We keep hearing the same thing from growers and spraying contractors with small, awkward fields: the tractor can't get in and the knapsack takes all day. I'd like us to build a six-rotor folding crop-spraying drone with a 10 litre tank, for one person working out of a pickup. Plan on 5,000 a year. We have moulding, machining, sheet metal, tube work, printing and welding in-house or close by, and regular suppliers for castings, forgings, extrusions, rubber, composites, electronics and finishing.

Flying, it should stay within a 2.3 m circle, blades included, because people take off from trailer decks. Folded, it has to fit in 1.05 x 0.95 m and stand no taller than 650 mm. Folding and battery changes must work by hand, without tools. Keep it under 30 kg with a full tank, and give it at least twice its full weight in thrust. It runs on the two packs our customers already own: 6-cell, 16 Ah, 76 x 195 x 70 mm, 2 kg each. One charge should fly a minute out, spray a whole tank, fly a minute back and land with half left.

A tank should be gone in under 5 minutes, in a strip at least 3.5 m wide from 1.5 m up. They also want to reach along a hedge on the left, with that part shut off when it isn't needed, and to connect a spray boom later. The filling hole needs 90 mm clear so that the tank can be rinsed properly. Everything gets covered in pesticide mist and hosed down afterwards. Pilots will drop it the last bit, so count on a 3 g landing with a full tank.

**Design reasoning**

**What a full tank asks of six rotors**

I budget 16.5 kg dry with packs, so 26.5 kg full, or 260 N. Each rotor then hovers at 43 N. Twice the weight means 87 N each, and I choose a drive rated for 118 N at its peak. That peak sizes the arms. The legs are sized by the 3 g landing: 26.5 x 9.81 x 3 / 4 = 195 N each.

**Rotor size is set by the pickup, not by the field**

Large, slow rotors save power. With 27 inch propellers the flying circle would be about 2,245 mm, still inside 2.3 m. But with the same pivots and fold angle the folded machine would measure about 990 mm one way, against 950 allowed. With 24 inch propellers the rotors sit 703.5 mm from the centre, and 93 mm is left between neighbouring blade tips.

The arms could fold down or sideways. Folded down, the pods would hang some 40 mm off the mud, where grass and stones reach them. Folded sideways about an upright pin, they stay at arm height, and the lift bends across the hinge without turning it. The pivots lie 328 mm out and 27 mm aside, and each arm swings 114 degrees round the body.

**The fold joint carries the lift**

At peak thrust the joint sees 118 N x 0.3755 m = 44 N m. An M5 bolt is only the pivot. Both halves meet on a slanting face and share a coarse outside thread. A hand-turned sleeve screws over them and wedges both on a 3 degree cone, which takes out play and holds by friction. Taken as a plain ring, the sleeve sees about 13 MPa where it bridges the halves. Hinge halves and sleeve are moulded in PA6-GF30.

Outboard is a carbon tube, 30 mm across with a 2 mm wall. It weighs 90 g; aluminium of that size would weigh about 157 g, or 0.4 kg more over six arms. At its screw holes the stress is about 39 MPa. Inboard is an octagonal 6063-T6 extrusion, 30 x 40 mm, which can't turn in its seat. It sees 27 MPa where it leaves the body.

To fold, the pilot lays the blades back, unscrews the sleeves, slides them out and swings the arms round together, since none can close fully until its neighbour is past 70 degrees. Each tube snaps into a clip on the next hinge.

**One moulded hub instead of plates and clamps**

Two plates with spacers would need six arm clamps and a separate enclosure. At 5,000 a year a moulded PA6-GF30 body pays back its tool and gives six arm seats, screw posts and a tub in one piece. Six side cores form the seats, so they are drafted; four straight lands with crush ribs grip the arm all the same. The canopy is painted ABS and closes on foam.

**Rotor pods that live in mist**

At 43 N a 24 inch rotor needs 43.3^1.5 / sqrt(2 x 1.225 x 0.292) = 337 W ideally, or about 480 W at 70% rotor efficiency. At an estimated 4,000 rpm that is 1.15 N m. The direct-drive motor gives 1.2 N m continuously and 3 N m for seconds. A reducer would add wear and another seal.

Thrust passes from the bell to the shaft's head, then through a circlip and the lower 6900 bearing into a shoulder of the pod. The pod halves are die-cast A380: 30,000 of each a year justify the tools, the lower half cools the speed controller through fins, and only the stator's tower, the bearing seats and the small holes need machining. The controller is potted in silicone.

A blade weighs about 31 g with its centre 129 mm out, so at 6,300 rpm it pulls with 1.75 kN. Forged 6061-T6 hub and strap hold each blade bolt at both ends. The blades are moulded in fibre-filled nylon, with about 24 MPa at the neck from the pull alone; the lift's bending there has still to be added.

**Tank, packs and legs**

The liquid hangs between the legs, under the rotors' centre. Packs on top would put 4 kg on a roof that otherwise only sheds water, so they lie in a bay in the tank's top. Their tray slides out aft after one thumb screw.

The tank is rotationally moulded HDPE with 3 mm walls. Blow moulding is faster, but would thin the wall in the deep bay and round the 23 insert bosses. Inserts in such a tank scatter, so the four stainless tabs that carry it have 7.5 mm holes for M4 screws.

The legs are 20 x 1.5 mm aluminium tube, leaning 20 degrees to a 516 mm track. In the 3 g landing a leg sees 67 N sideways, 378 mm below its seat: 25 N m / 375 mm³ = 67 MPa. If one skid takes it all, that doubles to 134 MPa, still below the 170 MPa at which 6063-T6 may yield.

**Two tips under the keel, one at the hedge**

A bought 5 L/min diaphragm pump feeds two 110 degree tips under the tank with 2.6 L/min at 3.5 bar. A branch beside the left rear leg serves an edge nozzle of 0.65 L/min with its own shut-off, and a self-sealing boom coupling. Surplus returns through the pump's bypass.

**Eighty amperes and where they run**

In parallel the packs would need 162 A in the main lead. In series they give 44.4 V at 81 A, within the 90 A that an AS150 plug bears continuously; for seconds it takes 150 A. The main lead enters through sealed glands. Each arm's cable runs inside the tubes, with slack for the fold and a rubber bush at each end to take the pull. The main lead has no fuse, because nothing may cut all six rotors in flight; each branch has its own.

**Order of building and repair**

Distribution board and bottom cover go into the body first, then legs and skids. Each arm is built on the bench with its pod, pushed in, screwed and plugged in. Tank, hoses, controls and canopy follow; packs and propellers come last. Motor, controller and arm cable are soldered together and changed as one unit. That costs more at a repair, but leaves no connector in the wet pod.

**Verdict on each target**

- Flying circle: met, 2,017 of 2,300 mm.
- Folded: met, about 935 x 850 of 1,050 x 950 mm, and 566 of 650 mm tall over the satellite antenna.
- Mass: met on the budget, 26.5 of 30 kg full; to be weighed.
- Tank: estimated at 10 to 11 litres; to be tested by filling.
- Thrust: missed with all six rotors together. Each motor can do it, as twice the weight takes 2.3 of 3 N m, but the main lead would carry 6 x 13 A x 2^1.5 = 221 A, against the plugs' 150 A for seconds. That limits the total to about 1.5 times the weight. The full 118 N would need about 3.1 N m, so the motor may stop slightly short of it. Before release, the pack plugs with their holder and the board terminals must all be made to bear 250 A for seconds: 224 A with pump and controls, and a tenth more for sagging packs. The main lead can stay, as its 13.3 mm² of copper then warms by about 2 K a second. Still to be worked out are the plug, whose size sets the holder's frame, and the board's posts and copper. The model doesn't have this change yet: it still has the AS150 plugs with their present holder and terminals. Whether the customers' packs are rated for that, 250 / 16 = 16C for seconds, must still be checked. The price is a new plug on every pack that customers already own; the buyer has yet to be asked about that.
- Charge: met by calculation. Spraying takes 3.9 Ah and the flights 2 Ah, which leaves 63% of 16 Ah, against half.
- Emptying: met, 10 / 2.6 = 3.8 of 5 minutes with the edge nozzle shut.
- Strip: 2 x 1.5 x tan 55° = 4.3 m, against 3.5; to be tested under the downwash.
- Hedge and boom: provided; the jet's reach is to be tested.
- Filling hole: met, 101 mm, against 90.
- No tools: met for folding and packs.
- Mist and hosing: to be tested.
- 3 g landing: to be tested. The tubes hold on one skid or both; a landing on one leg is still to be worked out. So is the pull-out strength of a leg seat's inner M3 inserts, which could see about 320 N each, or 640 N on one skid. If it falls short, they must be larger.

The weak spots come from my own trades and stay open. A full-tank hover uses nearly all of the motor's continuous torque, 1.15 of 1.2 N m, and that on estimates: torque and winding heat must be measured at 43 N, and a longer stator chosen if they are too high. The pump needs 44 V, so spraying belongs early in the charge. The moulded fold joint and blades need fatigue tests with wet nylon.

design.py (build123d, millimetres) builds the pieces and their assembly, and ends with product, the parts list, where each made piece names the folder of its shop programs. Its other words: joins: how the copies of a body hold; cables: drawn only; order: each copy with the way it comes from, and how far; show: about six seconds of the product at work; carries: the load of its use; yearly: how many are made in a year; spec: the ratings, loads, sizes and flows of such a product; tools: tool points with their payload; balances: it walks, flies, swims or balances; harnesses: wires and cables with their ends, holds and runs, cut to length. Part 1 of 4:

FILE: design.py
"""Six-rotor folding crop sprayer, 10 litres. The nose points to +y; arm n points at 60 n degrees from +x."""

import functools
import math

from build123d import *


# Heights are measured from the plane of the arms, which lies ARM_PLANE over the floor.
ARM_PLANE = 458
ARMS = range(1, 7)
ROTOR_R = 703.5
DRAFT = 0.6  # on moulded ribs, bores, threads and short walls
COVE, LUG_COVE, RIB_COVE = 1.3, 1, 0.6  # radius of moulded inside corners: between walls, and at the roots of lugs and ribs
SHUT_OFF = 4  # lean of the faces on which the halves of a mould shut
CLEAR = {3: 3.4, 4: 4.5, 5: 5.5}  # ISO 273 clearance holes
PITCH = {3: 0.5, 4: 0.7, 5: 0.8, 6: 1}
INSERT_L = 6
THREAD_DEPTH, THREAD_PLAY = 1, 0.25  # moulded threads

# Inner arm: an octagonal extrusion, by its first quadrant
ARM_SECTION = [(15, 10), (6, 20)]
ARM_CORNER = 3
ARM_WALL, ARM_LAND = 2, (6, 3.3)  # wall; width and thickness of four lands for the screws
LEAD_GRIP, BUSH_T, BUSH_SQUEEZE, ROOT_BUSH = 9.6, 5, 0.4, 88  # bushes that grip the arm lead at both ends of an arm
ARM_FROM, ARM_TO = 81, 332  # both ends
ARM_PLAY, ARM_CRUSH = 0.15, 0.04  # a side: play over the lands of a seat, and grip of the ribs on them
SEAT_SECTION = [(18.3, 0), (18.1, 11.2), (7.3, 23)]  # outside of the moulded seats that take it
ROOT_SCREWS = (100, 135)
CAP_THREAD, CAP_PITCH, CAP_THREAD_FROM = 48, 4, 2.6
CAP_D, CAP_L, CAP_RIBS = 53, 17, 40
SPIGOT_L = 14
ROOT_SEAL_D, ROOT_SEAL_T, ROOT_SEAL_GAP = 46, 1.2, 1

# Body
BODY_FACE, FACE_HALF = 166, 37  # centre to each arm face, and half of that face
BODY_NOTCH = (134, 59)
BODY_TOP, BODY_KNEE, BODY_BOTTOM, BODY_BEVEL = 30, -27, -43, 12
BODY_WALL = 2.6
FLOOR = BODY_BOTTOM + BODY_WALL
RIB, RIB_TOP = 1.2, 26
WELL = 78  # centre to each wall of the hexagonal well
TUNNEL = 25  # half width of the ribbed trough under each arm seat
CROSS_RIBS, LOUVRES = (117, 150), (-15, -7.5, 7.5, 15)
HATCH_D = 86
COVER_D, COVER_T, COVER_SCREW_R = 124, 2, 54
MAIN_GLANDS, PUMP_GLAND = [(13, -29), (-13, -29)], (0, 24)  # plus, minus and the pump's feed
GLAND_M16, GLAND_M12 = (16, 19, 25, 7.2), (12, 15, 21, 5.3)  # thread, flats, height, and the seal as closed on its lead
GLAND_PITCH, GLAND_SEAT = 1.5, 8
GLAND_HOLES = [*((at, GLAND_M16[0]) for at in MAIN_GLANDS), (PUMP_GLAND, GLAND_M12[0])]
BOARD_Z, BOARD_SCREW_R, BOARD_R, BOARD_T = -8, 49, 55, 2  # distribution board
TERMINALS, LUG_T, LOCK_WASHER = [(10, 8), (-10, 8)], 1.6, (6.1, 11.8, 1.6)  # M6, plus and minus, with the main leads under the board
POST_D, POST_H, BARRIER_H = 12, 9, 30  # the lugs sit on posts clear of the board, with a wall of the cover between them
LUG_Z = BOARD_Z - POST_H
PLATE_SCREW_R, PLATE, PLATE_T = 70, (134, 84), 2.5
CANOPY_SCREW_R, CANOPY_POST = 155, 38
LENS = [(9, 8), (14, BODY_TOP)]  # right half of the tail lens
WHIP_Z, WHIP_HOLE = -18, 6.5  # radio whip, in the middle of the left rear flank
LEAD_NOTCH = (152, 46)  # where the antenna lead passes under the canopy

# Canopy: a skirt, a low pyramid, and three tiers (right half of the outline at TIER_AT; crown heights along y)
SEAL_T, SEAL_GAP, SEAL_EDGES, SEAL_CORNER = 3, 2, (0.3, 4.3), 2  # closed-cell foam, squeezed by a third
SKIRT_TOP, CANOPY_WALL, CANOPY_ROOF = 41, 2, 2.4
CANOPY_SLOT, CANOPY_WELL, CANOPY_BOSS = (4.6, 3.6), 7.2, 10.4  # radial slots let canopy and body shrink differently
PYRAMID_SCALE, PYRAMID_TOP = 0.55, 54
CROWN_R = 480
TIER_FOOT, TIER_AT, TIER_LEAN = 36, 60, 35
CROWN_STATIONS = (-175, -100, -30, 30, 100, 175)
SPINE = [(32, -172), (58, -90), (72, -10), (69, 70), (29, 172)], (35.5, 66, 81, 84, 73.5, 33)
SHOULDER = [(50, -19), (124, 18), (114, 70), (84, 120), (30, 152)], (34, 63, 77.5, 80.5, 69, 28)
FLANK = [(57, -142), (98, -49), (115, -35), (119, 34)], (33, 62.5, 73.5, 75, 62, 25)

# Fold joint; x is measured along the arm from the pivot
FOLD_R, FOLD_ASIDE, FOLD_ANGLE = 328, -27, 114
FOLD_AHEAD = 70  # the arms fold round the body like an iris: the next one must have gone this far
HINGE_BACK, HINGE_FACE, PIVOT_BORE = -68, 8, 5.1
HINGE_SCREWS, SIDE_SEAT = (-54, -24), (18, 6.2)  # the side screws' seats: distance from the middle, diameter
EAR_GAP, EAR_TOP, EAR_BACK, KNUCKLE = 12, 25, -19.5, 11.9
SCARF = ((HINGE_FACE, -10), (44, 7))  # the slanting face on which the halves meet
LOCK_THREAD, LOCK_PITCH, LOCK_DEPTH, LOCK_THREAD_FROM, LOCK_THREAD_TO = 41, 5, 1.5, 1.5, 32
CONE_D, CONE_ANGLE, CONE_TO, DRAW_UP = 37.6, 3, 47, 2  # the sleeve wedges both halves on a self-locking cone, with travel to spare
SOCKET_END, SOCKET_D, SOCKET_BORE = 65, 35.6, 30.1
TUBE_SCREW, TUBE_SCREW_SEAT = 55, 17.5
TUBE_NUT = (25.9, 19, 23, 16)  # diameter, bore, countersunk mouths, length
SLEEVE_FROM, SLEEVE_TO, SLEEVE_D, SLEEVE_RIBS, SLEEVE_TURNS = 17.5, 69.5, 46, 24, 10
TUBE_D, TUBE_WALL, TUBE_FROM, TUBE_L = 30, 2, 10, 330  # carbon tube
CLIP_PIN, CLIP_REACH, CLIP_T, CLIP_MOUTH, CLIP_JAW = (4, 29), 52, 10, 27.6, 2.7
CLIP_WAIST, JAW_ROOT = 13, CLIP_REACH - 12
JAW_PIVOT = (CLIP_REACH - 5, 16)
CLIP_CATCH, CLIP_SPRING = 36, 6.6  # bearing at which a clip takes the next arm; how far its jaws bend open
CLIP_TRAVEL = (-1, 188)
CLIP_WAVE = 0.55
CLIP_POSE = {1: 122, 2: 180, 3: 180, 4: 180, 5: 160, 6: 180}

# Fittings on the arms
MAST_R, MAST_D, MAST_WALL, MAST_FROM, MAST_TO, MAST_PINCH = 225, 14, 1, 24, 98, -27
ANTENNA_D, ANTENNA_Z, ANTENNA_H = 64, 93, 15
HOSE_D, HOSE_BORE = 8, 5
HOSE_CLIPS = {4: (556, -110), 5: (528, 0), 6: (558, 0)}  # arm: radius, roll from straight down

# Landing gear
LEG_D, LEG_WALL, LEG_LEAN, LEG_Y = 20, 1.5, 20, 70
FITTING_D = 26
SKID_X, SKID_L = 258, 500
SKID_Z = FITTING_D / 2 - ARM_PLANE
LEG_SPAN = (BODY_BOTTOM - SKID_Z) / math.cos(math.radians(LEG_LEAN))  # from the body's floor to the skid's axis
LEG_X = SKID_X - LEG_SPAN * math.sin(math.radians(LEG_LEAN))
LEG_FROM, LEG_L = 10, 404  # places on a leg are measured down its axis from the body's floor
LEG_SEAT_L, LEG_SEAT_T, LEG_SEAT_BORE, LEG_SEAT_PINCH = 50, 4, LEG_D + 0.05, (28, 42)
LEG_SEAT_HOLES = ((82, 11), (103, 21))  # x in the body, and y to each side of the leg
PINCH_AT, PINCH_HALF, SLIT = 16, 5, 1.6  # pinch screws from the tube's axis; half the grip
TEE_L, TEE_H, TEE_BORE, TEE_BOLT, TEE_FACE, TEE_STOP = 44, 44, LEG_D + 0.2, 31, 15, LEG_SPAN - LEG_FROM - LEG_L
CLAMP_AT, CLAMP_L, CLAMP_SCREWS, CLAMP_PAD, CLAMP_BOSS = 184, 30, 8, 16, 3.5
HOLDER_AT, HOLDER_L, HOLDER_OFF = 84, 24, (-2.5, 23)
AS150 = (25, 12)
BAR, BAR_CORNER, BAR_L, BAR_AT = 20, 0.5, 565, 304
EDGE_BREAK = 0.3  # on the crossbar's open ends
RIVET_HOLE, RIVET_HEAD = 6, 1  # M4 rivet nuts in the bar's front wall

# Rotor pod; x is measured along the arm from the motor's axis
POD_R, POD_TOP, POD_BOTTOM, POD_WALL, POD_DRAFT = 37, 17, -16, 2.2, 2.5
POD_NECK, POD_NOSE = (-54, 17), (42, 16)
POD_BACK, POD_CLAMP_D, POD_GAP, POD_GAP_END = -87, 35.4, 0.4, -30
TUBE_END = FOLD_R + TUBE_FROM + TUBE_L - ROTOR_R
POD_CLAMP_SCREWS = [(x, s * 21.2) for x in (-82, -73) for s in (1, -1)]
POD_LUG, POD_RIBS = 5, range(-65, -44, 4)
POD_RIVET, POD_RIVET_SEAT, POD_RIVET_HOLE = -72, 18, 3.3  # a 3.2 blind rivet sets the rotor upright and keeps the pod on its tube
TUBE_GROMMET = TUBE_END - 26  # grips the arm lead
POD_NOSE_SCREWS, POD_NOSE_GRIP = [(29.5, 22), (29.5, -22)], 10
NOSE_TAP, ESC_TAP = (7, 9), (5.3, 7)  # M3: depth of thread and of hole
POD_FINS, FIN_DEPTH = range(-48, 35, 6), -19
POD_LENS = [(10, -11), (11, 0)]
GATE_LAND = 4  # the straight stretch of the lens's flange where its gate is trimmed
ESC_R, ESC_Z, ESC_T, ESC_SCREWS = 31.5, -11, 1.6, [(0, 27), (0, -27)]
SWITCH_ROW, PHASE_PITCH = 11, 14  # where the power transistors lie on the board
SUPPLY_PADS, PHASE_PADS = [(-25.5, 4), (-25.5, -3)], [(k * PHASE_PITCH, SWITCH_ROW + 7) for k in (-1, 0, 1)]
LEAD_HOLE, LEAD_HOLE_D, PHASE_WIRE = (8, -22), 11, 2.9  # for the three phase leads
THROTTLE_PADS = [(-23.5, -9), (-23.5, -16.4)]
CANS = [((-15.5, -13), 10), ((25.5, 6.05), 8), ((25.5, -5.95), 8)]  # the supply's capacitors: place, diameter
POTTING_TOP, DAM_T, WEEP_HOLES = -6.5, 2, [(-39, 15), (-39, -15)]  # a dam keeps the potting from the tube; behind it the pod drains

# Motor: 62 x 15 stator, 24 slots, 28 magnets, in two 6900 bearings
MOTOR_D, BELL_TOP, CAN_FROM, CAN_TO, CAN_WALL = 70, 42, 19, 38.2, 1.5
STATOR_D, STATOR_BORE, STATOR_FROM, STATOR_H = 62, 27, 20, 15
BEARING, BEARING_SEAT = (10, 22, 6), 21.99  # the seat is 22 M7
BEARING_Z = (14, 29)
TOWER_D, TOWER_LAND, TOWER_TOP, LEAD_IN = STATOR_BORE - 0.04, 19.6, BEARING_Z[1] + BEARING[2], 0.3
SHAFT_FROM, SHAFT_HEAD = 11, (13, 2)
CIRCLIP_GROOVE = (9.6, 1.1)  # DIN 471
BELL_BOSS, BELL_WEB, BELL_SPIGOT = (18.2, 36.2), 40, MOTOR_D - 2 * CAN_WALL - 0.04
VANES, VANE_T, BELL_SLOT = 12, 2, 10  # a fan under the bell draws air up through the windings and out at the rim

# Folding propeller, 24 inch
PROP_R, BLADE_PIVOT, ROOT_D, ROOT_T, SHIM_T = 305, 24, 21, 6.2, 0.8
BLADE_SLEEVE = (4.2, 7, 8)  # bore, diameter, length: the bolt clamps it, and the blade pulls on it with 1.8 kN at full speed
FRICTION_RING, FRICTION_SEAT = (7, 1.5), (10.8, 1)  # an O-ring in the blade's root, squeezed by a fifth
HUB_T, HUB_EAR_T, HUB_POST = 5.5, 3, (20, 17)
HUB_PILOT, HUB_BORE, FORGE_DRAFT = (SHAFT_HEAD[0] + 0.1, 2.5), 11, 3
HUB_SCREWS = [(x, y) for x in (7, -7) for y in (13.5, -13.5)]
STRAP_T, STRAP_RIB = 3, 2
BLADE_Z = BELL_TOP + HUB_T + SHIM_T + ROOT_T / 2
STRAP_Z = BELL_TOP + HUB_T + BLADE_SLEEVE[2]
# distance from the pivot, leading edge, trailing edge, pitch angle, thickness, rise
BLADE_SECTIONS = [(5, 8, -8, 0, 5.8, 0), (14, 9.5, -10, 2, 5.4, 0), (26, 12, -19, 12, 4.8, 0.6), (42, 14.5, -28, 18, 4.4, 1.4),
                  (64, 15.5, -30, 18, 4.3, 2), (100, 15.5, -25.5, 15, 3.9, 2.6),
                  (145, 14.5, -20, 12, 3.3, 3.2), (195, 12.5, -16, 9.5, 2.7, 4), (240, 10.5, -13, 8, 2.1, 4.8),
                  (270, 8, -10.5, 7, 1.7, 5.3), (PROP_R - BLADE_PIVOT, 3.5, -8, 7, 1.3, 5.5)]
FOIL = ((0, 0), (0.1, 0.65), (0.3, 1), (0.55, 0.84), (0.8, 0.43), (1, 0))  # share of the chord, share of the thickness
BLADE_HOLE, BLADE_SWING = BLADE_SLEEVE[1] + 0.2, 115
ROTOR_POSE = {1: 0, 2: -14, 3: -17, 4: 0.5, 5: 3, 6: -5}

# Tank. Each facet: bearing, distance from the centre at the belt, lean above the belt, slope of the bottom
TANK_FACETS = [(-90, 170, 14, 23), (-53, 182, 17, 22), (0, 163, LEG_LEAN, 24), (46, 190, 17, 24), (90, 190, 12, 30)]
TANK_TOP, TANK_DECK, TANK_BELT, TANK_CHINE, TANK_KEEL = -170, -196, -264, -278, -322
TANK_WALL, TANK_EDGE = 3, 8
TANK_PARTING, CHIN_PARTING = -264.5, 5  # the seam: its height at the belt, and how far over the chin it runs
BAY_HALF, BAY_FRONT, SHOULDER_END, SHOULDER_GAP = 92, 120, -88, 20  # battery bay between the shoulders
FILLER_Y, NOSE, NOSE_R = 225, [(104, 108), (76, 312)], 60
FILLER_D, FILLER_TOP, FILLER_CAP_H, TETHER_EYE = 110, -140, 22, 61
OUTLET_Y, OUTLET_D, OUTLET_END, OUTLET_CAP_H = 80, 40, -342, 17
NECK_PITCH, NECK_THREAD_FROM, NECK_CORE = 3.5, 9.5, 1.5  # both necks: pitch, start from the rim, and how far the core lies inside the cap
# The tank is rotomoulded, not blown, and its necks are welded in
FILLER_HOLE, OUTLET_HOLE = FILLER_D - 2 * NECK_CORE, OUTLET_D - 2 * NECK_CORE
GASKET_T, GASKET_SQUEEZE, CAP_WALL = 2, 0.4, 2.5
FOAM_T, RIM_BEAD = 2.5, 1  # the filler's gasket is closed-cell foam, squeezed by a third under a narrow bead
VENT_Z, VENT_STEM, OUTLET_BOSS = 6.5, 4, 13  # seat and stem of the filler cap's valve; tapped boss in the outlet cap
TAB_SEAT, TAB_SCREW_X, TAB_T, TAB_W, TAB_BEND = -270, 146, 3, 20, 3
TAB_Y, TAB_TOE, TAB_HEAD = LEG_Y + PINCH_AT, 9, 16
TAB_HOLE, TAB_WASHER, CLINCH_HOLE = 7.5, (4.3, 12, 1.6), 5.4  # the wide hole takes up the tank's 1% of scatter
TAIL_INSERTS = [(38, -210), (38, -255)]
SHOULDER_INSERTS, DECK_INSERTS = [(114, 58)], [(55, -112), (-55, -112)]
G14 = (13.16, 1.337)  # ISO 228 G1/4
ELBOW_AXIS, ELBOW_REACH, ELBOW_BEARING = 17.5, 30, -40

# Battery tray and packs
TRAY_HALF, TRAY_END, TRAY_NOSE, TRAY_TONGUE, TRAY_CORNER, TRAY_T, FOOT_H = 88, 96, 104, -142, 8, 2, 3
TRAY_Z = TANK_DECK + FOOT_H
LATCH_Y, CATCH_SCREWS, CATCH_L, CATCH_H = -112, [(30, 111), (-30, 111)], 90, 7
CATCH_GAP, CATCH_PLAY, SPACER_SHANK = FOOT_H + TRAY_T + 0.4, 0.3, 7
CATCH_HOLE = 5.3  # it takes up the scatter of the tank's inserts
LIP_X, LIP_H, PACK_PAD = (60, 76), 14, (60, 170, 1)  # each pack lies on a non-slip pad, between two bent lips
PACK, PACK_X = (76, 195, 70), 41
PACK_Z = TRAY_Z + TRAY_T + PACK_PAD[2] + PACK[2] / 2
STRAP_Y, STRAP_W, WEBBING = 55, 20, 1.2

# Pump, 123 x 76 x 52 without its ports, crosswise under the keel
PUMP_AT, PUMP_AXIS, PUMP_PORT = (40, -25), -26.5, 38
PUMP_FEET = [(x, y) for x in (-70, -30) for y in (32, -32)]
PUMP_FOOT_T, PUMP_HOLE = 3, 6  # wide holes under thick washers take up the scatter of the tank's inserts
OUTLET_SEAT = OUTLET_END - GASKET_T + GASKET_SQUEEZE - CAP_WALL
SUCTION_Z = OUTLET_SEAT - ELBOW_AXIS
DELIVERY_Y = -45

# Supply: volts when full; amperes of a rotor in a loaded hover, of the pump and of the controls
VOLTS, ROTOR_AMPS, PUMP_AMPS, CONTROL_AMPS = 50.4, 13, 2.5, 0.3
PEAK_THRUST, TANK_HEAD = 118, 0.02  # newtons, as one rotor is rated; bar at the bottom of the full, vented tank
BALANCE_PLUGS, BALANCE_WAY = [(6, -182, -252), (-24, -168, -212)], (0, 0.3, 1)  # hanging over the tank's tail

# Bought controls: width, length, height
CONTROLLER, POWER_MODULE, RECEIVER, CAN_HUB, LAMP = (48, 72, 22), (34, 54, 15), (34, 52, 13), (56, 40, 15), (20, 20, 8)
STACK_X, CAN_HUB_Y = 43, -112
STACK_Z = RIB_TOP + 1 + PLATE_T

# Spray line: place, and the way along each fitting. At 3.5 bar two downward tips under the keel pass 2.6 L/min, which empties the tank
# in under 4 minutes and lays a swath of 4.3 m from 1.5 m up. The edge nozzle on the left adds 0.65 L/min, unless it is shut by hand.
# What the nozzles don't take goes round through the pump's bypass at 4 bar.
KEEL_NOZZLE, KEEL_TIPS, KEEL_SCREWS, KEEL_PORT, BRANCH_X = (0, 34), 16, 13, 40, -74
KEEL_SLOT = (5.8, CLEAR[4])  # slots in the nozzle's foot take up the scatter of the tank's inserts
HOSE_TEE, HOSE_TEE_RUN, FITTING_REACH, HOSE_INSERT = (-199, -56, -338), (0, 0.5, 1), 23, 15
NOZZLE_AT, NOZZLE_DIP, NOZZLE_THREAD = (22.5, 8, 43), 30, 16  # from the plug holder's screw: along the jet, across it and ahead; M16 x 1
BRACKET_T, BRACKET_W, BRACKET_TOE = 2, 25, 4.5
COUPLING, COUPLING_WAY = (-254, -168, -396), (-0.65, -0.7, -0.3)

CUT = Mode.SUBTRACT
SIDES = (1, -1)
UP, DOWN, OUT, IN, FORE, AFT = (0, 0, 1), (0, 0, -1), (1, 0, 0), (-1, 0, 0), (0, 1, 0), (0, -1, 0)
ON_BASE = (Align.CENTER, Align.CENTER, Align.MIN)


def slope(degrees):
    return math.tan(math.radians(degrees))


def polar(r, degrees):
    return r * math.cos(math.radians(degrees)), r * math.sin(math.radians(degrees))


def both_sides(half):
    """A closed outline from its right half, which runs upward."""
    return [*half, *((-x, y) for x, y in reversed(half) if x)]


def four_sides(quarter):
    """A closed outline, or a pattern, from its first quadrant."""
    return both_sides([*((x, -y) for x, y in reversed(quarter) if y), *quarter])


def inset(points, by):
    """An anticlockwise outline with every side moved inward."""
    corners = [Vector(p) for p in points]
    normals = [(b - a).normalized().rotate(Axis.Z, 90) for a, b in zip(corners, corners[1:] + corners[:1])]
    moved = [p + (normals[k - 1] + normals[k]) * (by / (1 + normals[k - 1].dot(normals[k]))) for k, p in enumerate(corners)]
    return [(p.X, p.Y) for p in moved]


def outline(points, plane=Plane.XY, radius=0):
    """The face inside the points, on that plane, with its corners rounded."""
    turn = sum(a[0] * b[1] - a[1] * b[0] for a, b in zip(points, [*points[1:], points[0]]))
    face = Face(Wire.make_polygon(points if turn > 0 else points[::-1]))
    return plane * (face.fillet_2d(radius, face.vertices()) if radius else face)


def oblong(x0, x1, y0, y1):
    return [(x0, y0), (x1, y0), (x1, y1), (x0, y1)]


def strip(a, b, width):
    """The outline of a rib from a to b."""
    a, b = Vector(a), Vector(b)
    side = (b - a).normalized().rotate(Axis.Z, 90) * (width / 2)
    return [(p.X, p.Y) for p in (a - side, b - side, b + side, a + side)]


def level(z):
    return Plane.XY.offset(z)


def faceted(*sections, plane=Plane.XY, radius=0):
    """A flat-sided loft through (outline, height) sections whose sides are parallel, with its upright corners rounded."""
    rings = [[plane.from_local_coords((x, y, z)) for x, y in points] for points, z in sections]
    sides = [[a[k - 1], a[k], b[k], b[k - 1]] for a, b in zip(rings, rings[1:]) for k in range(len(a))]
    solid = Solid(Shell([Face(Wire.make_polygon(corners)) for corners in (rings[0][::-1], *sides, rings[-1])])).fix()
    return solid.fillet(radius, [e for e in solid.edges() if abs((e % 0).dot(plane.z_dir)) > 0.5]) if radius else solid


def drafted(points, z0, z1, widest=None, draft=DRAFT, plane=Plane.XY, radius=0):
    """A prism from z0 to z1 that has the outline at the height `widest` (z0 if left out) and leans in away from it."""
    widest = z0 if widest is None else widest
    heights = sorted({z0, z1} | ({widest} if min(z0, z1) < widest < max(z0, z1) else set()))
    return faceted(*((inset(points, abs(z - widest) * slope(draft)), z) for z in heights), plane=plane, radius=radius)


def peg(at, d, length, way=UP, draft=0):
    """A round boss or core pin that is d across at `at` and narrows along its way."""
    plane = Plane(at, z_dir=way)
    return Solid.make_cone(d / 2, d / 2 - length * slope(draft), length, plane) if draft else Solid.make_cylinder(d / 2, length, plane)


def turned(profile, plane=Plane.XY):
    """A (radius, height) profile revolved about the plane's normal."""
    return plane * Solid.revolve(outline(profile, Plane.XZ), 360, Axis.Z)


def thread_turns(tip, pitch, turns, plane, root=1, depth=THREAD_DEPTH):
    """Turns of a right-hand trapezoid thread about the plane's normal; from the radius `tip` it widens outward (root 1) or inward (-1)."""
    foot, half = tip + (depth + 0.5) * root, 0.8 + depth / 2
    section = outline([(foot, -half), (foot, half), (tip, 0.5), (tip, -0.5)], Plane.XZ)
    turn = Solid.sweep(section, Wire([Edge.make_helix(pitch, pitch, tip)]), is_frenet=True)
    return [plane.offset(k * pitch) * turn for k in range(turns)]


def around(shapes, count, axis=Axis.Z, start=0):
    """A polar pattern of shapes."""
    return [shape.rotate(axis, start + 360 * k / count) for k in range(count) for shape in shapes]


def creases(part, least):
    """The edges at which two faces meet at more than that angle, each with the faces' normals."""
    normals = {}
    for face in part.faces():
        for edge in face.edges():
            if edge.length > 0.01:
                normals.setdefault(edge, []).append(face.normal_at(edge @ 0.5))
    return {edge: pair for edge, pair in normals.items() if len(pair) == 2 and pair[0].get_angle(pair[1]) > least}


def sharp_edges(part):
    return list(creases(part, 3))


def inside_corners(part):
    return [edge for edge, (a, b) in creases(part, 30).items() if part.is_inside(edge @ 0.5 + (a - b) * 0.05)]


def rounded(solid, radius):
    return solid.fillet(radius, solid.edges())


def body_plan():
    mid, along = Vector(polar(BODY_FACE, 60)), Vector(polar(FACE_HALF, 150))
    return four_sides([(BODY_FACE, FACE_HALF), BODY_NOTCH, tuple(mid - along)[:2], tuple(mid + along)[:2]])


def hexagon(apothem):
    return [polar(apothem / math.cos(math.pi / 6), 30 + 60 * k) for k in range(6)]


TAIL = min(y for x, y in body_plan())
BOARD_SCREWS = four_sides([polar(BOARD_SCREW_R, 30)])
PLATE_SCREWS = four_sides([polar(PLATE_SCREW_R, 30)])
COVER_SCREWS = four_sides([polar(COVER_SCREW_R, 60)])
CANOPY_SCREWS = [polar(CANOPY_SCREW_R, 60 * n) for n in ARMS]
PHASE_WAYS = [polar(2.2, 210 - 120 * k) for k in range(3)]


def body_form(by=0, top=BODY_TOP):
    """The outside of the body, parted in the plane of the arms."""
    rows = ((BODY_BEVEL + by / 2, BODY_BOTTOM + by), (0.4 + by, BODY_KNEE + by / 3), (by, 0), (0.4 + by, top))
    return faceted(*((inset(body_plan(), step), z) for step, z in rows))


def body_room():
    rows = ((BODY_BEVEL + BODY_WALL / 2, FLOOR), (BODY_WALL + 0.6, BODY_KNEE + 1), (BODY_WALL, BODY_TOP + 1))
    return rounded(faceted(*((inset(body_plan(), step), z) for step, z in rows)), COVE)


def trough(by=0):
    """The trough under an arm seat, as seen from inside the body; with `by`, the pocket that opens downward."""
    if not by:
        return drafted(oblong(WELL + 1.5, BODY_FACE + 5, -TUNNEL - 0.5, TUNNEL + 0.5), BODY_BOTTOM, BODY_WALL / 2)
    return drafted(oblong(WELL + 1 + by, BODY_FACE - 0.8 - by, by - TUNNEL - 0.5, TUNNEL + 0.5 - by), BODY_BOTTOM - 1, BODY_WALL / 2 - by)


def arm_core(x0, x1):
    """The bore of a seat for the inner arm, from its stop at x0 to its mouth at x1: drafted, with four straight lands.

    The lands clear the largest extrusion. Two crush ribs on each grip it, and all are ramped at the mouth.
    """
    plane, length, section = Plane((x0, 0, 0), x_dir=FORE, z_dir=(x1 - x0, 0, 0)), abs(x1 - x0), four_sides(ARM_SECTION)
    (wide, _), (_, high) = ARM_SECTION
    land = both_sides([(1.9, ARM_PLAY), (2.2, -ARM_CRUSH), (2.5, -ARM_CRUSH), (3, ARM_PLAY), (3, 4)])
    with BuildPart() as core:
        add(drafted(inset(section, -ARM_PLAY - 0.05), 0, length, draft=-0.52, plane=plane, radius=ARM_CORNER))
        with BuildSketch(plane):
            add(around([outline([(u, high + v) for u, v in land]), outline([(wide + v, u) for u, v in land])], 2))
        extrude(amount=length, mode=CUT)
        add(faceted((inset(section, 0.2), length - 6), (inset(section, -ARM_PLAY - length * slope(0.52)), length), plane=plane, radius=ARM_CORNER))
    return core.part


def wire_window():
    return drafted(inset(four_sides(ARM_SECTION), ARM_WALL), ARM_FROM + 1, WELL - 1, plane=Plane.YZ)


def spigot():
    """The thread for a root cap, with a flat on each side where the mould parts."""
    r, root = CAP_THREAD / 2, CAP_THREAD / 2 - THREAD_DEPTH
    with BuildPart() as stub:
        add(turned([(0, -2), (r + 0.8, -2), (r + 0.8, 1), (r, 1), (r, SPIGOT_L - 1.4), (r - 1.4, SPIGOT_L), (0, SPIGOT_L)],
                   Plane.YZ.offset(BODY_FACE)))
        add(around([drafted(oblong(BODY_FACE + 1.2, BODY_FACE + SPIGOT_L, root - 0.1, r + 2), -10, 10, 0, -DRAFT)], 2, Axis.X), mode=CUT)
        for turn in thread_turns(root, CAP_PITCH, 3, Plane((BODY_FACE + 1 + CAP_THREAD_FROM, 0, 0), x_dir=AFT, z_dir=OUT)):
            add(turn, mode=CUT)
    return stub.part


def spigot_pockets():
    pocket = [(17.7, -10.6), (19, -10.6), (20.6, -7), (21.7, 0), (20.6, 7), (19, 10.6), (17.7, 10.6)]
    return around([drafted(pocket, BODY_FACE + SPIGOT_L + 1, BODY_FACE - 0.5, plane=Plane.YZ)], 2, Axis.X)


def seat_cores():
    return [arm_core(ARM_FROM, BODY_FACE + SPIGOT_L + 1), wire_window(), *spigot_pockets()]


def arm_seat():
    """One of the body's six seats, with its ribs and screw wells."""
    top = SEAT_SECTION[-1][1]
    with BuildPart() as seat:
        extrude(outline(four_sides(SEAT_SECTION), Plane.YZ.offset(WELL + 1.5)), BODY_FACE - WELL)
        webs = [strip((x, -TUNNEL + 1.2), (x, TUNNEL - 1.2), 2) for x in (*CROSS_RIBS, *ROOT_SCREWS)] + [strip((WELL + 1.5, 0), (BODY_FACE, 0), 2)]
        add([drafted(web, BODY_BOTTOM, RIB_TOP, 0) for web in webs])
        add([drafted(strip((CROSS_RIBS[1], y), (BODY_FACE, y), 2), 0, BODY_BOTTOM) for y in LOUVRES])
        add([drafted(strip((WELL + 1.5, s * (TUNNEL - 1.3)), (BODY_FACE, s * (TUNNEL - 1.3)), 1.8), 0, RIB_TOP) for s in SIDES])
        add([peg((x, 0, 19), 11, RIB_TOP - 19, UP, DRAFT) for x in ROOT_SCREWS] + [peg((x, 0, -19), 11, 24, DOWN, DRAFT) for x in ROOT_SCREWS])
        add([peg((x, 0, s * top), 7, 30, (0, 0, s), -DRAFT) for x in ROOT_SCREWS for s in SIDES], mode=CUT)
    return seat.part


def web_ribs():
    """The ribs between the seats: a spoke and a chord in each bay, and a second chord at nose and tail."""
    ribs = []
    for bay in range(30, 360, 60):
        long_bay = bay % 180 == 90
        chords = [Vector(x, TUNNEL - 1).rotate(Axis.Z, -30) for x in (ROOT_SCREWS if long_bay else CROSS_RIBS[:1])]
        spoke = strip((WELL / math.cos(math.pi / 6) + 2, 0), (chords[-1].X if long_bay else BODY_FACE, 0), RIB)
        for rib in [spoke, *(strip((c.X, c.Y), (c.X, -c.Y), RIB) for c in chords)]:
            ribs.append(drafted(rib, RIB_TOP, FLOOR - 1, draft=-0.52).rotate(Axis.Z, bay))
    return ribs


def towers(by=0):
    """The hollow posts under the distribution board and the controller plate."""
    return [peg((x, y, top - (INSERT_L + 3.5 if by else 0)), 7.5 - 2 * by, top - BODY_BOTTOM - (0 if by else 1), DOWN, -1)
            for places, top in ((BOARD_SCREWS, BOARD_Z), (PLATE_SCREWS, RIB_TOP + 1)) for x, y in places]


@functools.cache
def body_moulding():
    with BuildPart() as tub:
        add(body_form())
        add(body_room().cut(*around([trough()], 6)), mode=CUT)
        add(around([trough(BODY_WALL)], 6), mode=CUT)
    with BuildPart() as body:
        add(drafted(hexagon(ARM_FROM + 0.3), FLOOR - 1, RIB_TOP))
        add(rounded(drafted(hexagon(WELL + 0.5), RIB_TOP + 2, FLOOR), COVE), mode=CUT)
        add(around([arm_seat()], 6) + web_ribs())
        add(body_form(1), mode=Mode.INTERSECT)
        add(tub.part)
        # threaded spigots for the root caps, and the bores for the arms
        add(around([spigot(), peg((CANOPY_SCREW_R, 0, 21.5), 8.4, CANOPY_POST - 21.5, UP, DRAFT)], 6) + towers())
        add(around(seat_cores(), 6), mode=CUT)
        add(around([peg((x, 0, -24), CLEAR[3], 48) for x in ROOT_SCREWS] + [peg((CANOPY_SCREW_R, 0, CANOPY_POST), 4, INSERT_L + 1.5, DOWN)], 6),
            mode=CUT)
        add([peg((x, y, CANOPY_POST - INSERT_L), 3.9, 9.5, DOWN, 1) for x, y in CANOPY_SCREWS], mode=CUT)
        # floor: hatch, bosses for the cover and the leg seats
        add([peg((x, y, FLOOR - 1), 8, 8, UP, 1) for x, y in COVER_SCREWS + LEG_SEAT_SCREWS])
        add([peg((0, 0, BODY_BOTTOM), HATCH_D, 5), *towers(2)], mode=CUT)
        add([peg((x, y, BODY_BOTTOM), 2.4, 8) for x, y in COVER_SCREWS] + [peg((x, y, BOARD_Z), 2.4, 8, DOWN) for x, y in BOARD_SCREWS], mode=CUT)
        add([peg((x, y, BODY_BOTTOM), 4, INSERT_L + 1.5) for x, y in LEG_SEAT_SCREWS] + [peg((x, y, RIB_TOP + 1), 4, INSERT_L + 1.5, DOWN)
            for x, y in PLATE_SCREWS], mode=CUT)
        # grille ribs on the bevel at nose and tail
        grille = [(TAIL + 0.8, BODY_KNEE + 1), (TAIL + 2, BODY_KNEE - 5), (TAIL + 9.5, BODY_BOTTOM + 0.5), (TAIL + 13, BODY_BOTTOM + 0.5)]
        add(around([Solid.extrude(outline(grille, Plane.YZ.offset(x - 1.25)), (2.5, 0, 0)) for x in range(-36, 37, 9)], 2))
        # notches in the rim for the tail lens and the antenna lead
        extrude(outline(both_sides(LENS), Plane.XZ.offset(-TAIL)), 5, both=True, mode=CUT)
        add(drafted(strip(Vector(LEAD_NOTCH) - (3, 5), Vector(LEAD_NOTCH) + (3, 5), 7), BODY_TOP + 1, BODY_TOP - 5, draft=3), mode=CUT)
    return body.part


def make_body():
    with BuildPart() as body:
        add(body_moulding())
        add(peg(WHIP.from_local_coords((0, 0, 2)), WHIP_HOLE, 7, -WHIP.z_dir), mode=CUT)  # drilled for the whip's SMA bulkhead
    return body.part


def whip_plane():
    notch, corner = (Vector(p) for p in body_plan() if -BODY_FACE < p[0] < -100 and p[1] < 0)
    return Plane((notch + corner) / 2 + (0, 0, WHIP_Z), x_dir=UP, z_dir=(corner - notch).rotate(Axis.Z, -90)).offset(-0.22)


WHIP = whip_plane()


def crown(heights, drop):
    """What lies under a roof that is arched both ways."""
    sections = []
    for y, z in zip(CROWN_STATIONS, heights):
        eave = z - drop - 150**2 / (2 * CROWN_R)
        arch = Edge.make_three_point_arc((150, y, eave), (0, y, z - drop), (-150, y, eave))
        sections.append(Wire([arch, *Wire.make_polygon([(-150, y, eave), (-150, y, -20), (150, y, -20), (150, y, eave)], close=False).edges()]))
    return Solid.make_loft(sections)


def tier(half, heights, by):
    """A raised panel of the canopy, with sloping flanks and a crown of its own."""
    flanks = faceted(*((inset(both_sides(half), by * CANOPY_ROOF + (z - TIER_AT) * slope(TIER_LEAN)), z) for z in (TIER_FOOT - 1, max(heights) + 1)))
    panel = (flanks & crown(heights, by * CANOPY_ROOF)).solid()
    roof = panel.faces().filter_by(GeomType.PLANE, reverse=True)[0]
    return panel.fillet(COVE, [e for e in roof.edges() if e.center().Z > TIER_FOOT]) if by else panel


@functools.cache
def canopy_form(by=0):
    """The canopy as a solid; by = 1 gives the room inside it."""
    rim, foot = inset(body_plan(), by * CANOPY_WALL), BODY_TOP + SEAL_GAP - by
    eaves = inset(rim, 0.6)
    peak = [(x * PYRAMID_SCALE, y * PYRAMID_SCALE) for x, y in eaves]
    with BuildPart() as form:
        add([tier(*panel, by) for panel in (FLANK, SHOULDER, SPINE)])
        if not by:
            fillet(inside_corners(form.part), COVE)
        add(faceted((inset(eaves, 0.3), TIER_FOOT), (inset(eaves, 0.5), SKIRT_TOP - by * CANOPY_ROOF - 0.5),
                    (inset(eaves, 34), 86 - by * CANOPY_ROOF)), mode=Mode.INTERSECT)
        if by:
            ceiling = SKIRT_TOP - CANOPY_WALL
            skirt = faceted((rim, foot), (eaves, ceiling), radius=COVE + 0.2)
            add([skirt.fillet(COVE, skirt.edges().group_by(Axis.Z)[-1]), faceted((inset(eaves, 2), ceiling), (peak, PYRAMID_TOP - CANOPY_ROOF))])
        else:
            add(faceted((rim, foot), (eaves, SKIRT_TOP), (peak, PYRAMID_TOP)))
            fillet([e for e in inside_corners(form.part) if e.center().Z > SKIRT_TOP + 0.5 and e.center().Y < 28], COVE)
    return form.part


def make_canopy():
    with BuildPart() as canopy:
        add(canopy_form())
        add(canopy_form(1).cut(*(peg((x, y, CANOPY_POST), CANOPY_BOSS, 20, UP, -2) for x, y in CANOPY_SCREWS)), mode=CUT)
        add([peg((x, y, CANOPY_POST + 2.5), CANOPY_WELL, 20, UP, -2) for x, y in CANOPY_SCREWS], mode=CUT)
        with BuildSketch(level(CANOPY_POST)):
            with PolarLocations(CANOPY_SCREW_R, len(ARMS)):
                SlotOverall(*CANOPY_SLOT)
        extrude(amount=4, mode=CUT)
    return canopy.part


def make_canopy_seal():
    with BuildPart() as seal:
        extrude(outline(inset(body_plan(), SEAL_EDGES[0]), radius=SEAL_CORNER), SEAL_T)
        extrude(outline(inset(body_plan(), SEAL_EDGES[1]), radius=SEAL_CORNER), SEAL_T, mode=CUT)
    return seal.part


def make_bottom_cover():
    with BuildPart() as cover:
        lip = HATCH_D / 2 - 0.2
        add(turned([(0, -COVER_T), (COVER_D / 2 - 0.03, -COVER_T), (COVER_D / 2, 0), (lip, 0), (lip - 0.1, 2.5),
                    (lip - 0.6, 3), (lip - 1.6, 3), (lip - 1.8, 0), (0, 0)]))
        add([drafted(strip((0, -14), (0, 16), 1.8), 0, BARRIER_H), *(peg((x, y, 0), d + 6, GLAND_SEAT, DOWN, 1) for (x, y), d in GLAND_HOLES)])
        with Locations(*COVER_SCREWS):
            Hole(CLEAR[3] / 2)
        for place, d in GLAND_HOLES:
            with Locations(place):
                Hole(d / 2)  # M16 x 1.5 and M12 x 1.5
    return cover.part


def make_controller_plate():
    with BuildPart() as plate:
        with BuildSketch():
            RectangleRounded(*PLATE, 7)
        extrude(amount=PLATE_T, taper=2)
        with Locations(*PLATE_SCREWS):
            Hole(CLEAR[3] / 2)
    return plate.part


def lens(half, deep, rows=0, land=0):
    """A fluted window that fills a notch in a wall, with a flange behind the wall on three sides; it faces +z."""
    (low_x, low_y), (top_x, top_y) = half
    straight = [(top_x + 2, top_y - land)] if land else []
    with BuildPart() as window:
        extrude(outline(both_sides([(low_x + 2, low_y - 2), *straight, (top_x + 2, top_y)])), -1.5)
        add(drafted(inset(both_sides(half), 0.05), 0, deep, draft=1))
        add(drafted(inset(both_sides(half), 2), -1.5, deep - 2, draft=1), mode=CUT)
        with BuildSketch(level(deep)):
            with Locations((0, (low_y + top_y) / 2)):
                with GridLocations(3, 0, 5, 1):
                    Rectangle(1.2, top_y - low_y - 4)
                if rows:
                    with GridLocations(0, 3, 1, rows):
                        Rectangle(2 * low_x - 3, 1.2)
        extrude(amount=-0.4, mode=CUT)
    return window.part


def make_tail_lens():
    return lens(LENS, 5, rows=6)


def arm_hollow():
    """The inside of the inner arm, with a land for the screws in the middle of each flat."""
    ((wide, _), (_, high)), (width, thick) = ARM_SECTION, ARM_LAND
    flank, roof = (p for p in inset(four_sides(ARM_SECTION), ARM_WALL) if min(p) > 0)
    return four_sides([(wide - thick, width / 2), (flank[0], width / 2 + 1.5), flank, roof, (width / 2, high - thick)])


def make_inner_arm():
    with BuildPart() as arm:
        with BuildSketch(Plane.YZ):
            add(outline(four_sides(ARM_SECTION), radius=ARM_CORNER))
            add(outline(arm_hollow(), radius=1), mode=CUT)
        extrude(amount=ARM_TO - ARM_FROM)
        add([peg(at, 3, ARM_LAND[1] + 1, way) for at, way in inner_arm_taps()], mode=CUT)  # M3
    return arm.part


def make_root_bush():
    """It takes the lead's pull off the plug when the arm folds, and keeps water that gets in at the hinge out of the body."""
    with BuildPart() as bush:
        with BuildSketch():
            add(outline(inset(arm_hollow(), -BUSH_SQUEEZE), radius=1))
            Circle(LEAD_GRIP / 2, mode=CUT)
        extrude(amount=BUSH_T)
    return bush.part


def round_the_arm(wide, high):
    """(y, z) and the inward way of four screws: top, bottom and both sides."""
    return [((0, s * high), (0, 0, -s)) for s in SIDES] + [((s * wide, 0), (0, -s, 0)) for s in SIDES]


def inner_arm_taps():
    faces = round_the_arm(ARM_SECTION[0][0], ARM_SECTION[1][1])
    rows = [(x, faces[:2]) for x in ROOT_SCREWS] + [(FOLD_R + x, faces) for x in HINGE_SCREWS]
    return [((x - ARM_FROM, *at), way) for x, some in rows for at, way in some]


def scarf_side():
    """All that lies on the stub's side of the slanting face."""
    (x0, y0), (x1, y1) = SCARF
    return Solid.extrude(outline([(x0 - 1, y0 - (y1 - y0) / (x1 - x0)), (x1, y1), (x1, 30), (x0 - 1, 30)], level(-30)), (0, 0, 60))


def lock_thread_grooves(first=0):
    """The groove of the lock thread, which runs over both halves: three turns, from turn `first`."""
    start = Plane((SLEEVE_FROM + LOCK_THREAD_FROM + first * LOCK_PITCH, 0, 0), x_dir=Vector(AFT).rotate(Axis.X, 360 * first), z_dir=OUT)
    return thread_turns(LOCK_THREAD / 2 - LOCK_DEPTH - 0.1, LOCK_PITCH, 3, start, depth=LOCK_DEPTH)


def lock_cone(x, origin=0):
    """A (radius, height) point of the cone that stub, socket and sleeve share, x from the pivot."""
    return CONE_D / 2 - (x - LOCK_THREAD_TO) * slope(CONE_ANGLE), x - origin


def stub_channel():
    """The stub's hollow, open toward the pivot so that the tube can swing out of it."""
    r = TUBE_D / 2 + 0.15
    with BuildPart() as channel:
        with BuildSketch(Plane.YZ.offset(HINGE_FACE)):
            Circle(r)
            add(outline([(-30, -r - 0.4), (0, -r), (0, r), (-30, r + 0.4)]))
        extrude(amount=SCARF[1][0])
    return channel.part


def ear_gap():
    gap = drafted(oblong(EAR_BACK, HINGE_FACE + 1, -EAR_GAP, EAR_GAP), SEAT_SECTION[0][0] + 0.1, 40, plane=Plane.XZ, draft=-0.5)
    return gap.fillet(LUG_COVE, gap.edges().filter_by(Axis.X).group_by(Axis.Y)[-1])


def lead_way():
    return peg((0, 0, 0), TUBE_D - 2 * TUBE_WALL, HINGE_FACE + 1, OUT, DRAFT)


def make_hinge_root():
    pivot, (pin_x, pin_y) = (0, FOLD_ASIDE), CLIP_PIN
    wide, high = SEAT_SECTION[0][0], SEAT_SECTION[-1][1]
    with BuildPart() as stub:
        cone, tip = lock_cone(SCARF[1][0] - 1)
        add(turned([(0, HINGE_FACE - 1), (LOCK_THREAD / 2 - 0.1, HINGE_FACE - 1), (LOCK_THREAD / 2 - 0.1, LOCK_THREAD_TO - 1),
                    lock_cone(LOCK_THREAD_TO), (cone, tip), (cone - 2, tip + 2), (0, tip + 2)], Plane.YZ))
        add(scarf_side(), mode=Mode.INTERSECT)
        for groove in lock_thread_grooves():
            add(groove, mode=CUT)
        add(stub_channel(), mode=CUT)
    with BuildPart() as root:
        # ears, cored in a fan round the pivot
        extrude(outline([(EAR_BACK, -6), (EAR_BACK + 1, -21), (-5, -33.5), (6.6, -33.5), (HINGE_FACE - 0.1, -6)], radius=5), EAR_TOP,
                both=True, taper=DRAFT)
        fan = ([(0.8, -21.5), (4.6, -23), (5.3, -9), (0, -9)], [(-3.2, -20.5), (-1.4, -20.5), (-2.2, -9), (-7.5, -9)],
               [(-6.8, -21.2), (-5.2, -20.2), (-9.5, -9), (-15.5, -9)], [(-7.5, -27), (-6.6, -24.6), (-16.5, -11.5), (-16.5, -19.5)])
        add([rounded(drafted(pocket, s * (EAR_TOP + 1), s * (EAR_GAP + 3)), RIB_COVE) for pocket in fan for s in SIDES], mode=CUT)
        add(ear_gap(), mode=CUT)
        # seat for the inner arm, its end flange, and the lug for the stowage clip
        with BuildSketch(Plane.YZ.offset(HINGE_BACK)) as section:
            add(outline(four_sides(SEAT_SECTION)))
            fillet([corner for corner in section.vertices() if abs(corner.Y) > 1], 7)
        extrude(amount=HINGE_FACE - HINGE_BACK - 1)
        add(drafted(oblong(ARM_TO - FOLD_R - 0.5, HINGE_FACE, -8.5, wide + 2.5), -EAR_TOP, EAR_TOP, 0))
        add(drafted(strip((pin_x + 1.5, wide), CLIP_PIN, 4.4), -EAR_GAP, EAR_GAP, 0))
        add([peg((*CLIP_PIN, 0), 9, EAR_GAP, (0, 0, s), DRAFT) for s in SIDES])
        add([peg((sum(HINGE_SCREWS) / 2, 0, s * (high - 1)), 13, 2, (0, 0, s), 3) for s in SIDES])
        add([peg((x, s * (wide - 1), 0), 8, 1.2, (0, s, 0)) for x in HINGE_SCREWS for s in SIDES])
        add(stub.part)
        add([arm_core(ARM_TO - FOLD_R, HINGE_BACK - 1), lead_way()], mode=CUT)
        add([peg((x, *at), CLEAR[3], 6, way) for x in HINGE_SCREWS for at, way in round_the_arm(wide + 1, high + 1)], mode=CUT)
        add([peg((x, s * SIDE_SEAT[0], 0), SIDE_SEAT[1], 1, (0, s, 0)) for x in HINGE_SCREWS for s in SIDES], mode=CUT)
        with Locations(pivot):
            Hole(PIVOT_BORE / 2)
        add([peg((*CLIP_PIN, 0), 3.1, EAR_TOP, (0, 0, s), -DRAFT) for s in SIDES], mode=CUT)
    return root.part


def socket_bore():
    """As moulded; it is then milled straight."""
    r, stop = TUBE_D / 2, TUBE_D / 2 - TUBE_WALL
    return turned([(0, 0), (stop, 0), (stop, TUBE_FROM), (r - 0.7, TUBE_FROM), (r - 0.2, SOCKET_END + 1), (0, SOCKET_END + 1)], Plane.YZ)

def hinge_socket_moulding():
    half, (tip, side) = KNUCKLE, SCARF[1]
    with BuildPart() as socket:
        add(turned([(0, HINGE_FACE - 0.6), (LOCK_THREAD / 2, HINGE_FACE + 0.45), (LOCK_THREAD / 2, LOCK_THREAD_TO - 1),
                    lock_cone(LOCK_THREAD_TO), lock_cone(CONE_TO),
                    (SOCKET_D / 2, SOCKET_END - 0.8), (SOCKET_D / 2 - 0.8, SOCKET_END), (0, SOCKET_END)], Plane.YZ))
        add([scarf_side(), drafted(oblong(tip - 1, tip + 0.05, side + 0.5, 30), -30, 30, 0, -DRAFT)], mode=CUT)
        for groove in lock_thread_grooves(-0.5):
            add(groove, mode=CUT)
        # knuckle, and the web that joins it to the socket
        add([peg((0, FOLD_ASIDE, 0), 14, half, (0, 0, s), DRAFT) for s in SIDES])
        add(drafted([(3.5, -32.5), (SLEEVE_FROM - DRAW_UP, -22), (SLEEVE_FROM - DRAW_UP, -12), (HINGE_FACE + 0.55, -12),
                     (HINGE_FACE + 0.55, -19.3), (0, -20.6)], -half, half, 0))
        add([drafted([(5.3, -27.8), (13.2, -21), (13.2, -17.8), (10.7, -17.8), (10.7, -21.2), (5.3, -22.1)], s * (half + 1), s * 1.5) for s in SIDES],
            mode=CUT)
        add(socket_bore(), mode=CUT)
        with Locations((0, FOLD_ASIDE)):
            Hole(PIVOT_BORE / 2)
        seat = TUBE_SCREW_SEAT
        add(around([turned([(0, 14), (1.7, 14), (1.7, seat - 1.66), (3.4, seat + 0.04), (3.5, 20), (0, 20)], Plane((TUBE_SCREW, 0, 0)))], 2, Axis.X),
            mode=CUT)  # ISO 10642 M3
    return socket.part


def make_hinge_socket():
    with BuildPart() as socket:
        add(hinge_socket_moulding())
        add(peg((TUBE_FROM, 0, 0), SOCKET_BORE, SOCKET_END, OUT), mode=CUT)
    return socket.part


def grip_ribs(d, z0, z1, count, width):
    """Finger ribs on a ring whose axis is z and which narrows upward."""
    rib = [(d / 2 - 1, -width / 2 - 0.4), (d / 2 + 1.1, -width / 2), (d / 2 + 1.1, width / 2), (d / 2 - 1, width / 2 + 0.4)]
    return around([drafted(rib, z0, z1)], count)


def inside_thread(d, pitch, groove_from, depth=THREAD_DEPTH):
    """Two turns in a bore along z. They begin a quarter turn after their groove, so that the ring can be tightened."""
    return thread_turns(d / 2 - depth + THREAD_PLAY, pitch, 2, Plane((0, 0, groove_from + pitch / 4), x_dir=AFT), depth=depth)


SLEEVE_DEPTH = SOCKET_END + DRAW_UP - SLEEVE_FROM


def make_lock_sleeve():
    length, r = SLEEVE_TO - SLEEVE_FROM, SLEEVE_D / 2
    mouth, throat = lock_cone(LOCK_THREAD_TO + DRAW_UP + 0.5, SLEEVE_FROM), lock_cone(SCARF[1][0], SLEEVE_FROM)
    with BuildPart() as sleeve:
        add(turned([(LOCK_THREAD / 2 + 0.8, 0), (r + 0.2, 0), (r - 0.25, 38), (r - 1.7, 41), (r - 1.85, length - 1),
                    (r - 2.7, length), (TUBE_D / 2 + 0.3, length), (TUBE_D / 2 + 0.3, SLEEVE_DEPTH), (SOCKET_D / 2 + 0.1, SLEEVE_DEPTH),
                    throat, mouth, (LOCK_THREAD / 2 + THREAD_PLAY, mouth[1] - 1), (LOCK_THREAD / 2 + 0.4, 0.6)]))
        add(grip_ribs(SLEEVE_D, 0, 34, SLEEVE_RIBS, 2.8))
        for turn in inside_thread(LOCK_THREAD, LOCK_PITCH, LOCK_THREAD_FROM, LOCK_DEPTH):
            add(turn)
    return sleeve.part


def make_root_cap():
    r = CAP_D / 2
    with BuildPart() as cap:
        add(turned([(CAP_THREAD / 2 + 0.8, 0), (r + 0.1, 0), (r - 0.1, CAP_L - 2), (r - 2, CAP_L), (21.1, CAP_L),
                    (21.1, CAP_L - 3), (CAP_THREAD / 2 + THREAD_PLAY, CAP_L - 3), (CAP_THREAD / 2 + 0.4, 0.5)]))
        add(grip_ribs(CAP_D, 0, CAP_L - 3, CAP_RIBS, 1.8))
        for turn in inside_thread(CAP_THREAD, CAP_PITCH, CAP_THREAD_FROM):
            add(turn)
    return cap.part


def make_root_seal():
    """The root cap squeezes it onto the spigot, and it closes round the arm."""
    with BuildPart() as seal:
        with BuildSketch():
            Circle(ROOT_SEAL_D / 2)
            add(outline(four_sides(ARM_SECTION), radius=ARM_CORNER), mode=CUT)
        extrude(amount=ROOT_SEAL_T)
    return seal.part


def make_outer_arm():
    """All three holes are drilled in one jig, so that the rivet clocks the pod to the hinge."""
    with BuildPart() as tube:
        with BuildSketch(Plane.YZ):
            Circle(TUBE_D / 2)
            Circle(TUBE_D / 2 - TUBE_WALL, mode=CUT)
        extrude(amount=TUBE_L)
        with Locations((TUBE_SCREW - TUBE_FROM, 0)):
            Hole(CLEAR[3] / 2)
        add(peg((TUBE_L + POD_RIVET - TUBE_END, 0, 0), POD_RIVET_HOLE, TUBE_D), mode=CUT)
    return tube.part


def make_tube_nut():
    """A ring that centres itself in the carbon tube and bears its wall. The screws end inside it, and the lead slides through its flared bore.

    It is bonded in on a mandrel, whose ball catch takes one of its threads and whose shoulder stops on the tube's end.
    """
    r, bore, mouth, half = (size / 2 for size in TUBE_NUT)
    throat = half - (mouth - bore)
    with BuildPart() as ring_nut:
        add(turned([(bore, -throat), (mouth, -half), (r, -half), (r, half), (mouth, half), (bore, throat)], Plane.YZ))
        Hole(3 / 2)  # M3
    return ring_nut.part


def make_stowage_clip():
    """Its pin is the y axis; the jaws open toward +x. Each bends 1.2 to let the tube through, which takes 20 to 40 N at the pod."""
    jaw, gap, half, centre = TUBE_D / 2 + 0.05, EAR_GAP + CLIP_WAVE, CLIP_T / 2, (CLIP_REACH, 0, 0)
    throat = CLIP_MOUTH / 2
    shank = [(x, -y) for y, x in both_sides([(EAR_TOP - 0.2, 0), (EAR_TOP - 0.2, 14), (CLIP_WAIST, 27), (CLIP_WAIST, JAW_ROOT)])]
    lips = [(CLIP_REACH + x, -y) for y, x in both_sides([(throat + CLIP_JAW, 2), (throat + CLIP_JAW, 9), (20.5, 21)])]
    mouth = [(CLIP_REACH + x, -y) for y, x in both_sides([(throat, 0), (throat, 9), (18, 22)])]
    side = [oblong(8, 15, 5.7, 13.3), oblong(17, 24, 5.7, 13.3), [(26, 5.7), (34, 5.7), (36.5, 11), (26, 11)],
            [(6, 15.3), (21.5, 15.3), (13.3, 22.5), (6, 22.5)]]
    cells = [*(oblong(x, x + 7, -3.8, 3.8) for x in (8, 17, 26)), *side, *([(x, -y) for x, y in reversed(cell)] for cell in side)]
    with BuildPart() as clip:
        add([drafted(points, -half, half, 0) for points in (shank, lips)] + [peg(centre, 2 * (jaw + CLIP_JAW), half, (0, 0, s), DRAFT)
            for s in SIDES])
        add([drafted(points, -CLIP_T, CLIP_T, 0, -DRAFT)
             for points in (mouth, oblong(-1, 5.6, -gap - 0.2, gap + 0.2))] + [peg(centre, 2 * jaw, CLIP_T, (0, 0, s), -DRAFT) for s in SIDES],
            mode=CUT)
        add([peg((0, s * gap, 0), CLIP_T + 0.4, EAR_TOP - gap, (0, s, 0)) for s in SIDES])
        add([drafted(cell, s * CLIP_T, s * 1.3, draft=1) for cell in cells
             for s in SIDES] + [peg((0, s * EAR_GAP, 0), 3.1, EAR_TOP, (0, s, 0), -DRAFT) for s in SIDES], mode=CUT)
    return clip.part


def hose_clip(tube_d):
    """A sprung ring that snaps onto a tube, with a jaw for the spray hose toward +x."""
    at = tube_d / 2 + 4 + HOSE_D / 2
    with BuildPart() as clip:
        with BuildSketch():
            Circle(tube_d / 2 + 1.4)
            add(outline(oblong(0, at, -2, 2)))
            with Locations((at, 0)):
                Circle(HOSE_D / 2 + 1.6)
                Circle(HOSE_D / 2, mode=CUT)
            Circle(0.49 * tube_d, mode=CUT)
            add([outline(oblong(at, at + 10, -3.2, 3.2)), outline(oblong(-tube_d, 0, -0.3 * tube_d, 0.3 * tube_d))], mode=CUT)
        extrude(amount=3, both=True)
    return clip.part


def make_arm_hose_clip():
    return hose_clip(TUBE_D)


def make_leg_hose_clip():
    return hose_clip(LEG_D)


def make_mast_clamp():
    """The arm runs along z, the mast along +y."""
    section, foot = four_sides(ARM_SECTION), ARM_SECTION[1][1]
    with BuildPart() as clamp:
        with BuildSketch() as band:
            add([outline(inset(section, -2.8)), outline(oblong(-PINCH_HALF, PINCH_HALF, -foot - 12, -foot))])
            fillet([corner for corner in band.vertices() if corner.Y > -foot], 4)
            for x, radius in ((PINCH_HALF + 2, 2.5), (PINCH_HALF, LUG_COVE)):
                fillet([band.vertices().sort_by_distance((s * x, -foot - 2.8, 0))[0] for s in SIDES], radius)
        extrude(amount=10.5, both=True, taper=DRAFT)
        add(peg((0, foot - 1, 0), MAST_D + 4.4, 19, FORE))
        fillet(inside_corners(clamp.part), LUG_COVE)
        add([drafted(section, 0, s * 11, draft=-DRAFT, radius=ARM_CORNER) for s in SIDES], mode=CUT)
        add(drafted(oblong(-SLIT / 2, SLIT / 2, -foot - 14, -10), -11, 11, 0, -DRAFT), mode=CUT)
        add([peg((0, MAST_FROM, 0), MAST_D + 0.1, 20, FORE, -0.5), peg((-10, MAST_PINCH, 0), CLEAR[3], 20, OUT)], mode=CUT)
    return clamp.part


def round_tube(d, wall, length, holes=()):
    """A tube down the z axis, with cross holes (distance from the top, diameter, way)."""
    with BuildPart() as tube:
        with BuildSketch():
            Circle(d / 2)
            Circle(d / 2 - wall, mode=CUT)
        extrude(amount=-length)
        for at, hole, way in holes:
            add(peg(Vector(0, 0, -at) - Vector(way) * d, hole, 2 * d, way), mode=CUT)
    return tube.part


FRONT_LEG_HOLES = [(LEG_SPAN - TEE_BOLT - LEG_FROM, CLEAR[3], OUT)]
REAR_LEG_HOLES = [*FRONT_LEG_HOLES, (BAR_AT - LEG_FROM, CLEAR[4], FORE)]
SKID_HOLES = [(SKID_L / 2 + s * LEG_Y, CLEAR[3], OUT) for s in SIDES]
LEG_SEAT_SCREWS = four_sides([(x, LEG_Y + s * y) for x, y in LEG_SEAT_HOLES for s in SIDES])
BAR_BOLT_X = LEG_X + BAR_AT * math.sin(math.radians(LEG_LEAN))
BAR_Z = BODY_BOTTOM - BAR_AT * math.cos(math.radians(LEG_LEAN))
SEAT_FLANGE = Plane.XY.rotated((0, LEG_LEAN, 0))  # the body's floor, as a leg seat sees it
FLANGE_HOLES = [SEAT_FLANGE.from_local_coords((x - LEG_X, s * y, 0)) for x, y in LEG_SEAT_HOLES for s in SIDES]


def make_mast():
    return round_tube(MAST_D, MAST_WALL, MAST_TO - MAST_FROM)


def make_front_leg():
    return round_tube(LEG_D, LEG_WALL, LEG_L, FRONT_LEG_HOLES)


def make_rear_leg():
    return round_tube(LEG_D, LEG_WALL, LEG_L, REAR_LEG_HOLES)


def make_skid():
    return round_tube(LEG_D, LEG_WALL, SKID_L, SKID_HOLES)


def make_crossbar():
    with BuildPart() as bar:
        with BuildSketch(Plane.YZ):
            RectangleRounded(BAR, BAR, BAR_CORNER)
            Rectangle(BAR - 2 * LEG_WALL, BAR - 2 * LEG_WALL, mode=CUT)
        extrude(amount=BAR_L / 2, both=True)
        chamfer(bar.faces().filter_by(Axis.X).edges(), EDGE_BREAK)
        add([peg((s * BAR_BOLT_X, 0, 0), RIVET_HOLE, BAR, FORE) for s in SIDES], mode=CUT)  # bolted to the legs
    return bar.part


def collar_profile():
    """A ring round a leg, with its pinch lugs toward +x."""
    with BuildSketch() as profile:
        Circle(FITTING_D / 2)
        add(outline(oblong(0, PINCH_AT + 5, -PINCH_HALF, PINCH_HALF), radius=1.5))
    return profile.sketch


def leg_seat_pocket():
    """Its core shuts on the blade that forms the slit."""
    return peg((0, 0, 2.5 - LEG_FROM), LEG_D - 0.4, 20, UP, -SHUT_OFF)
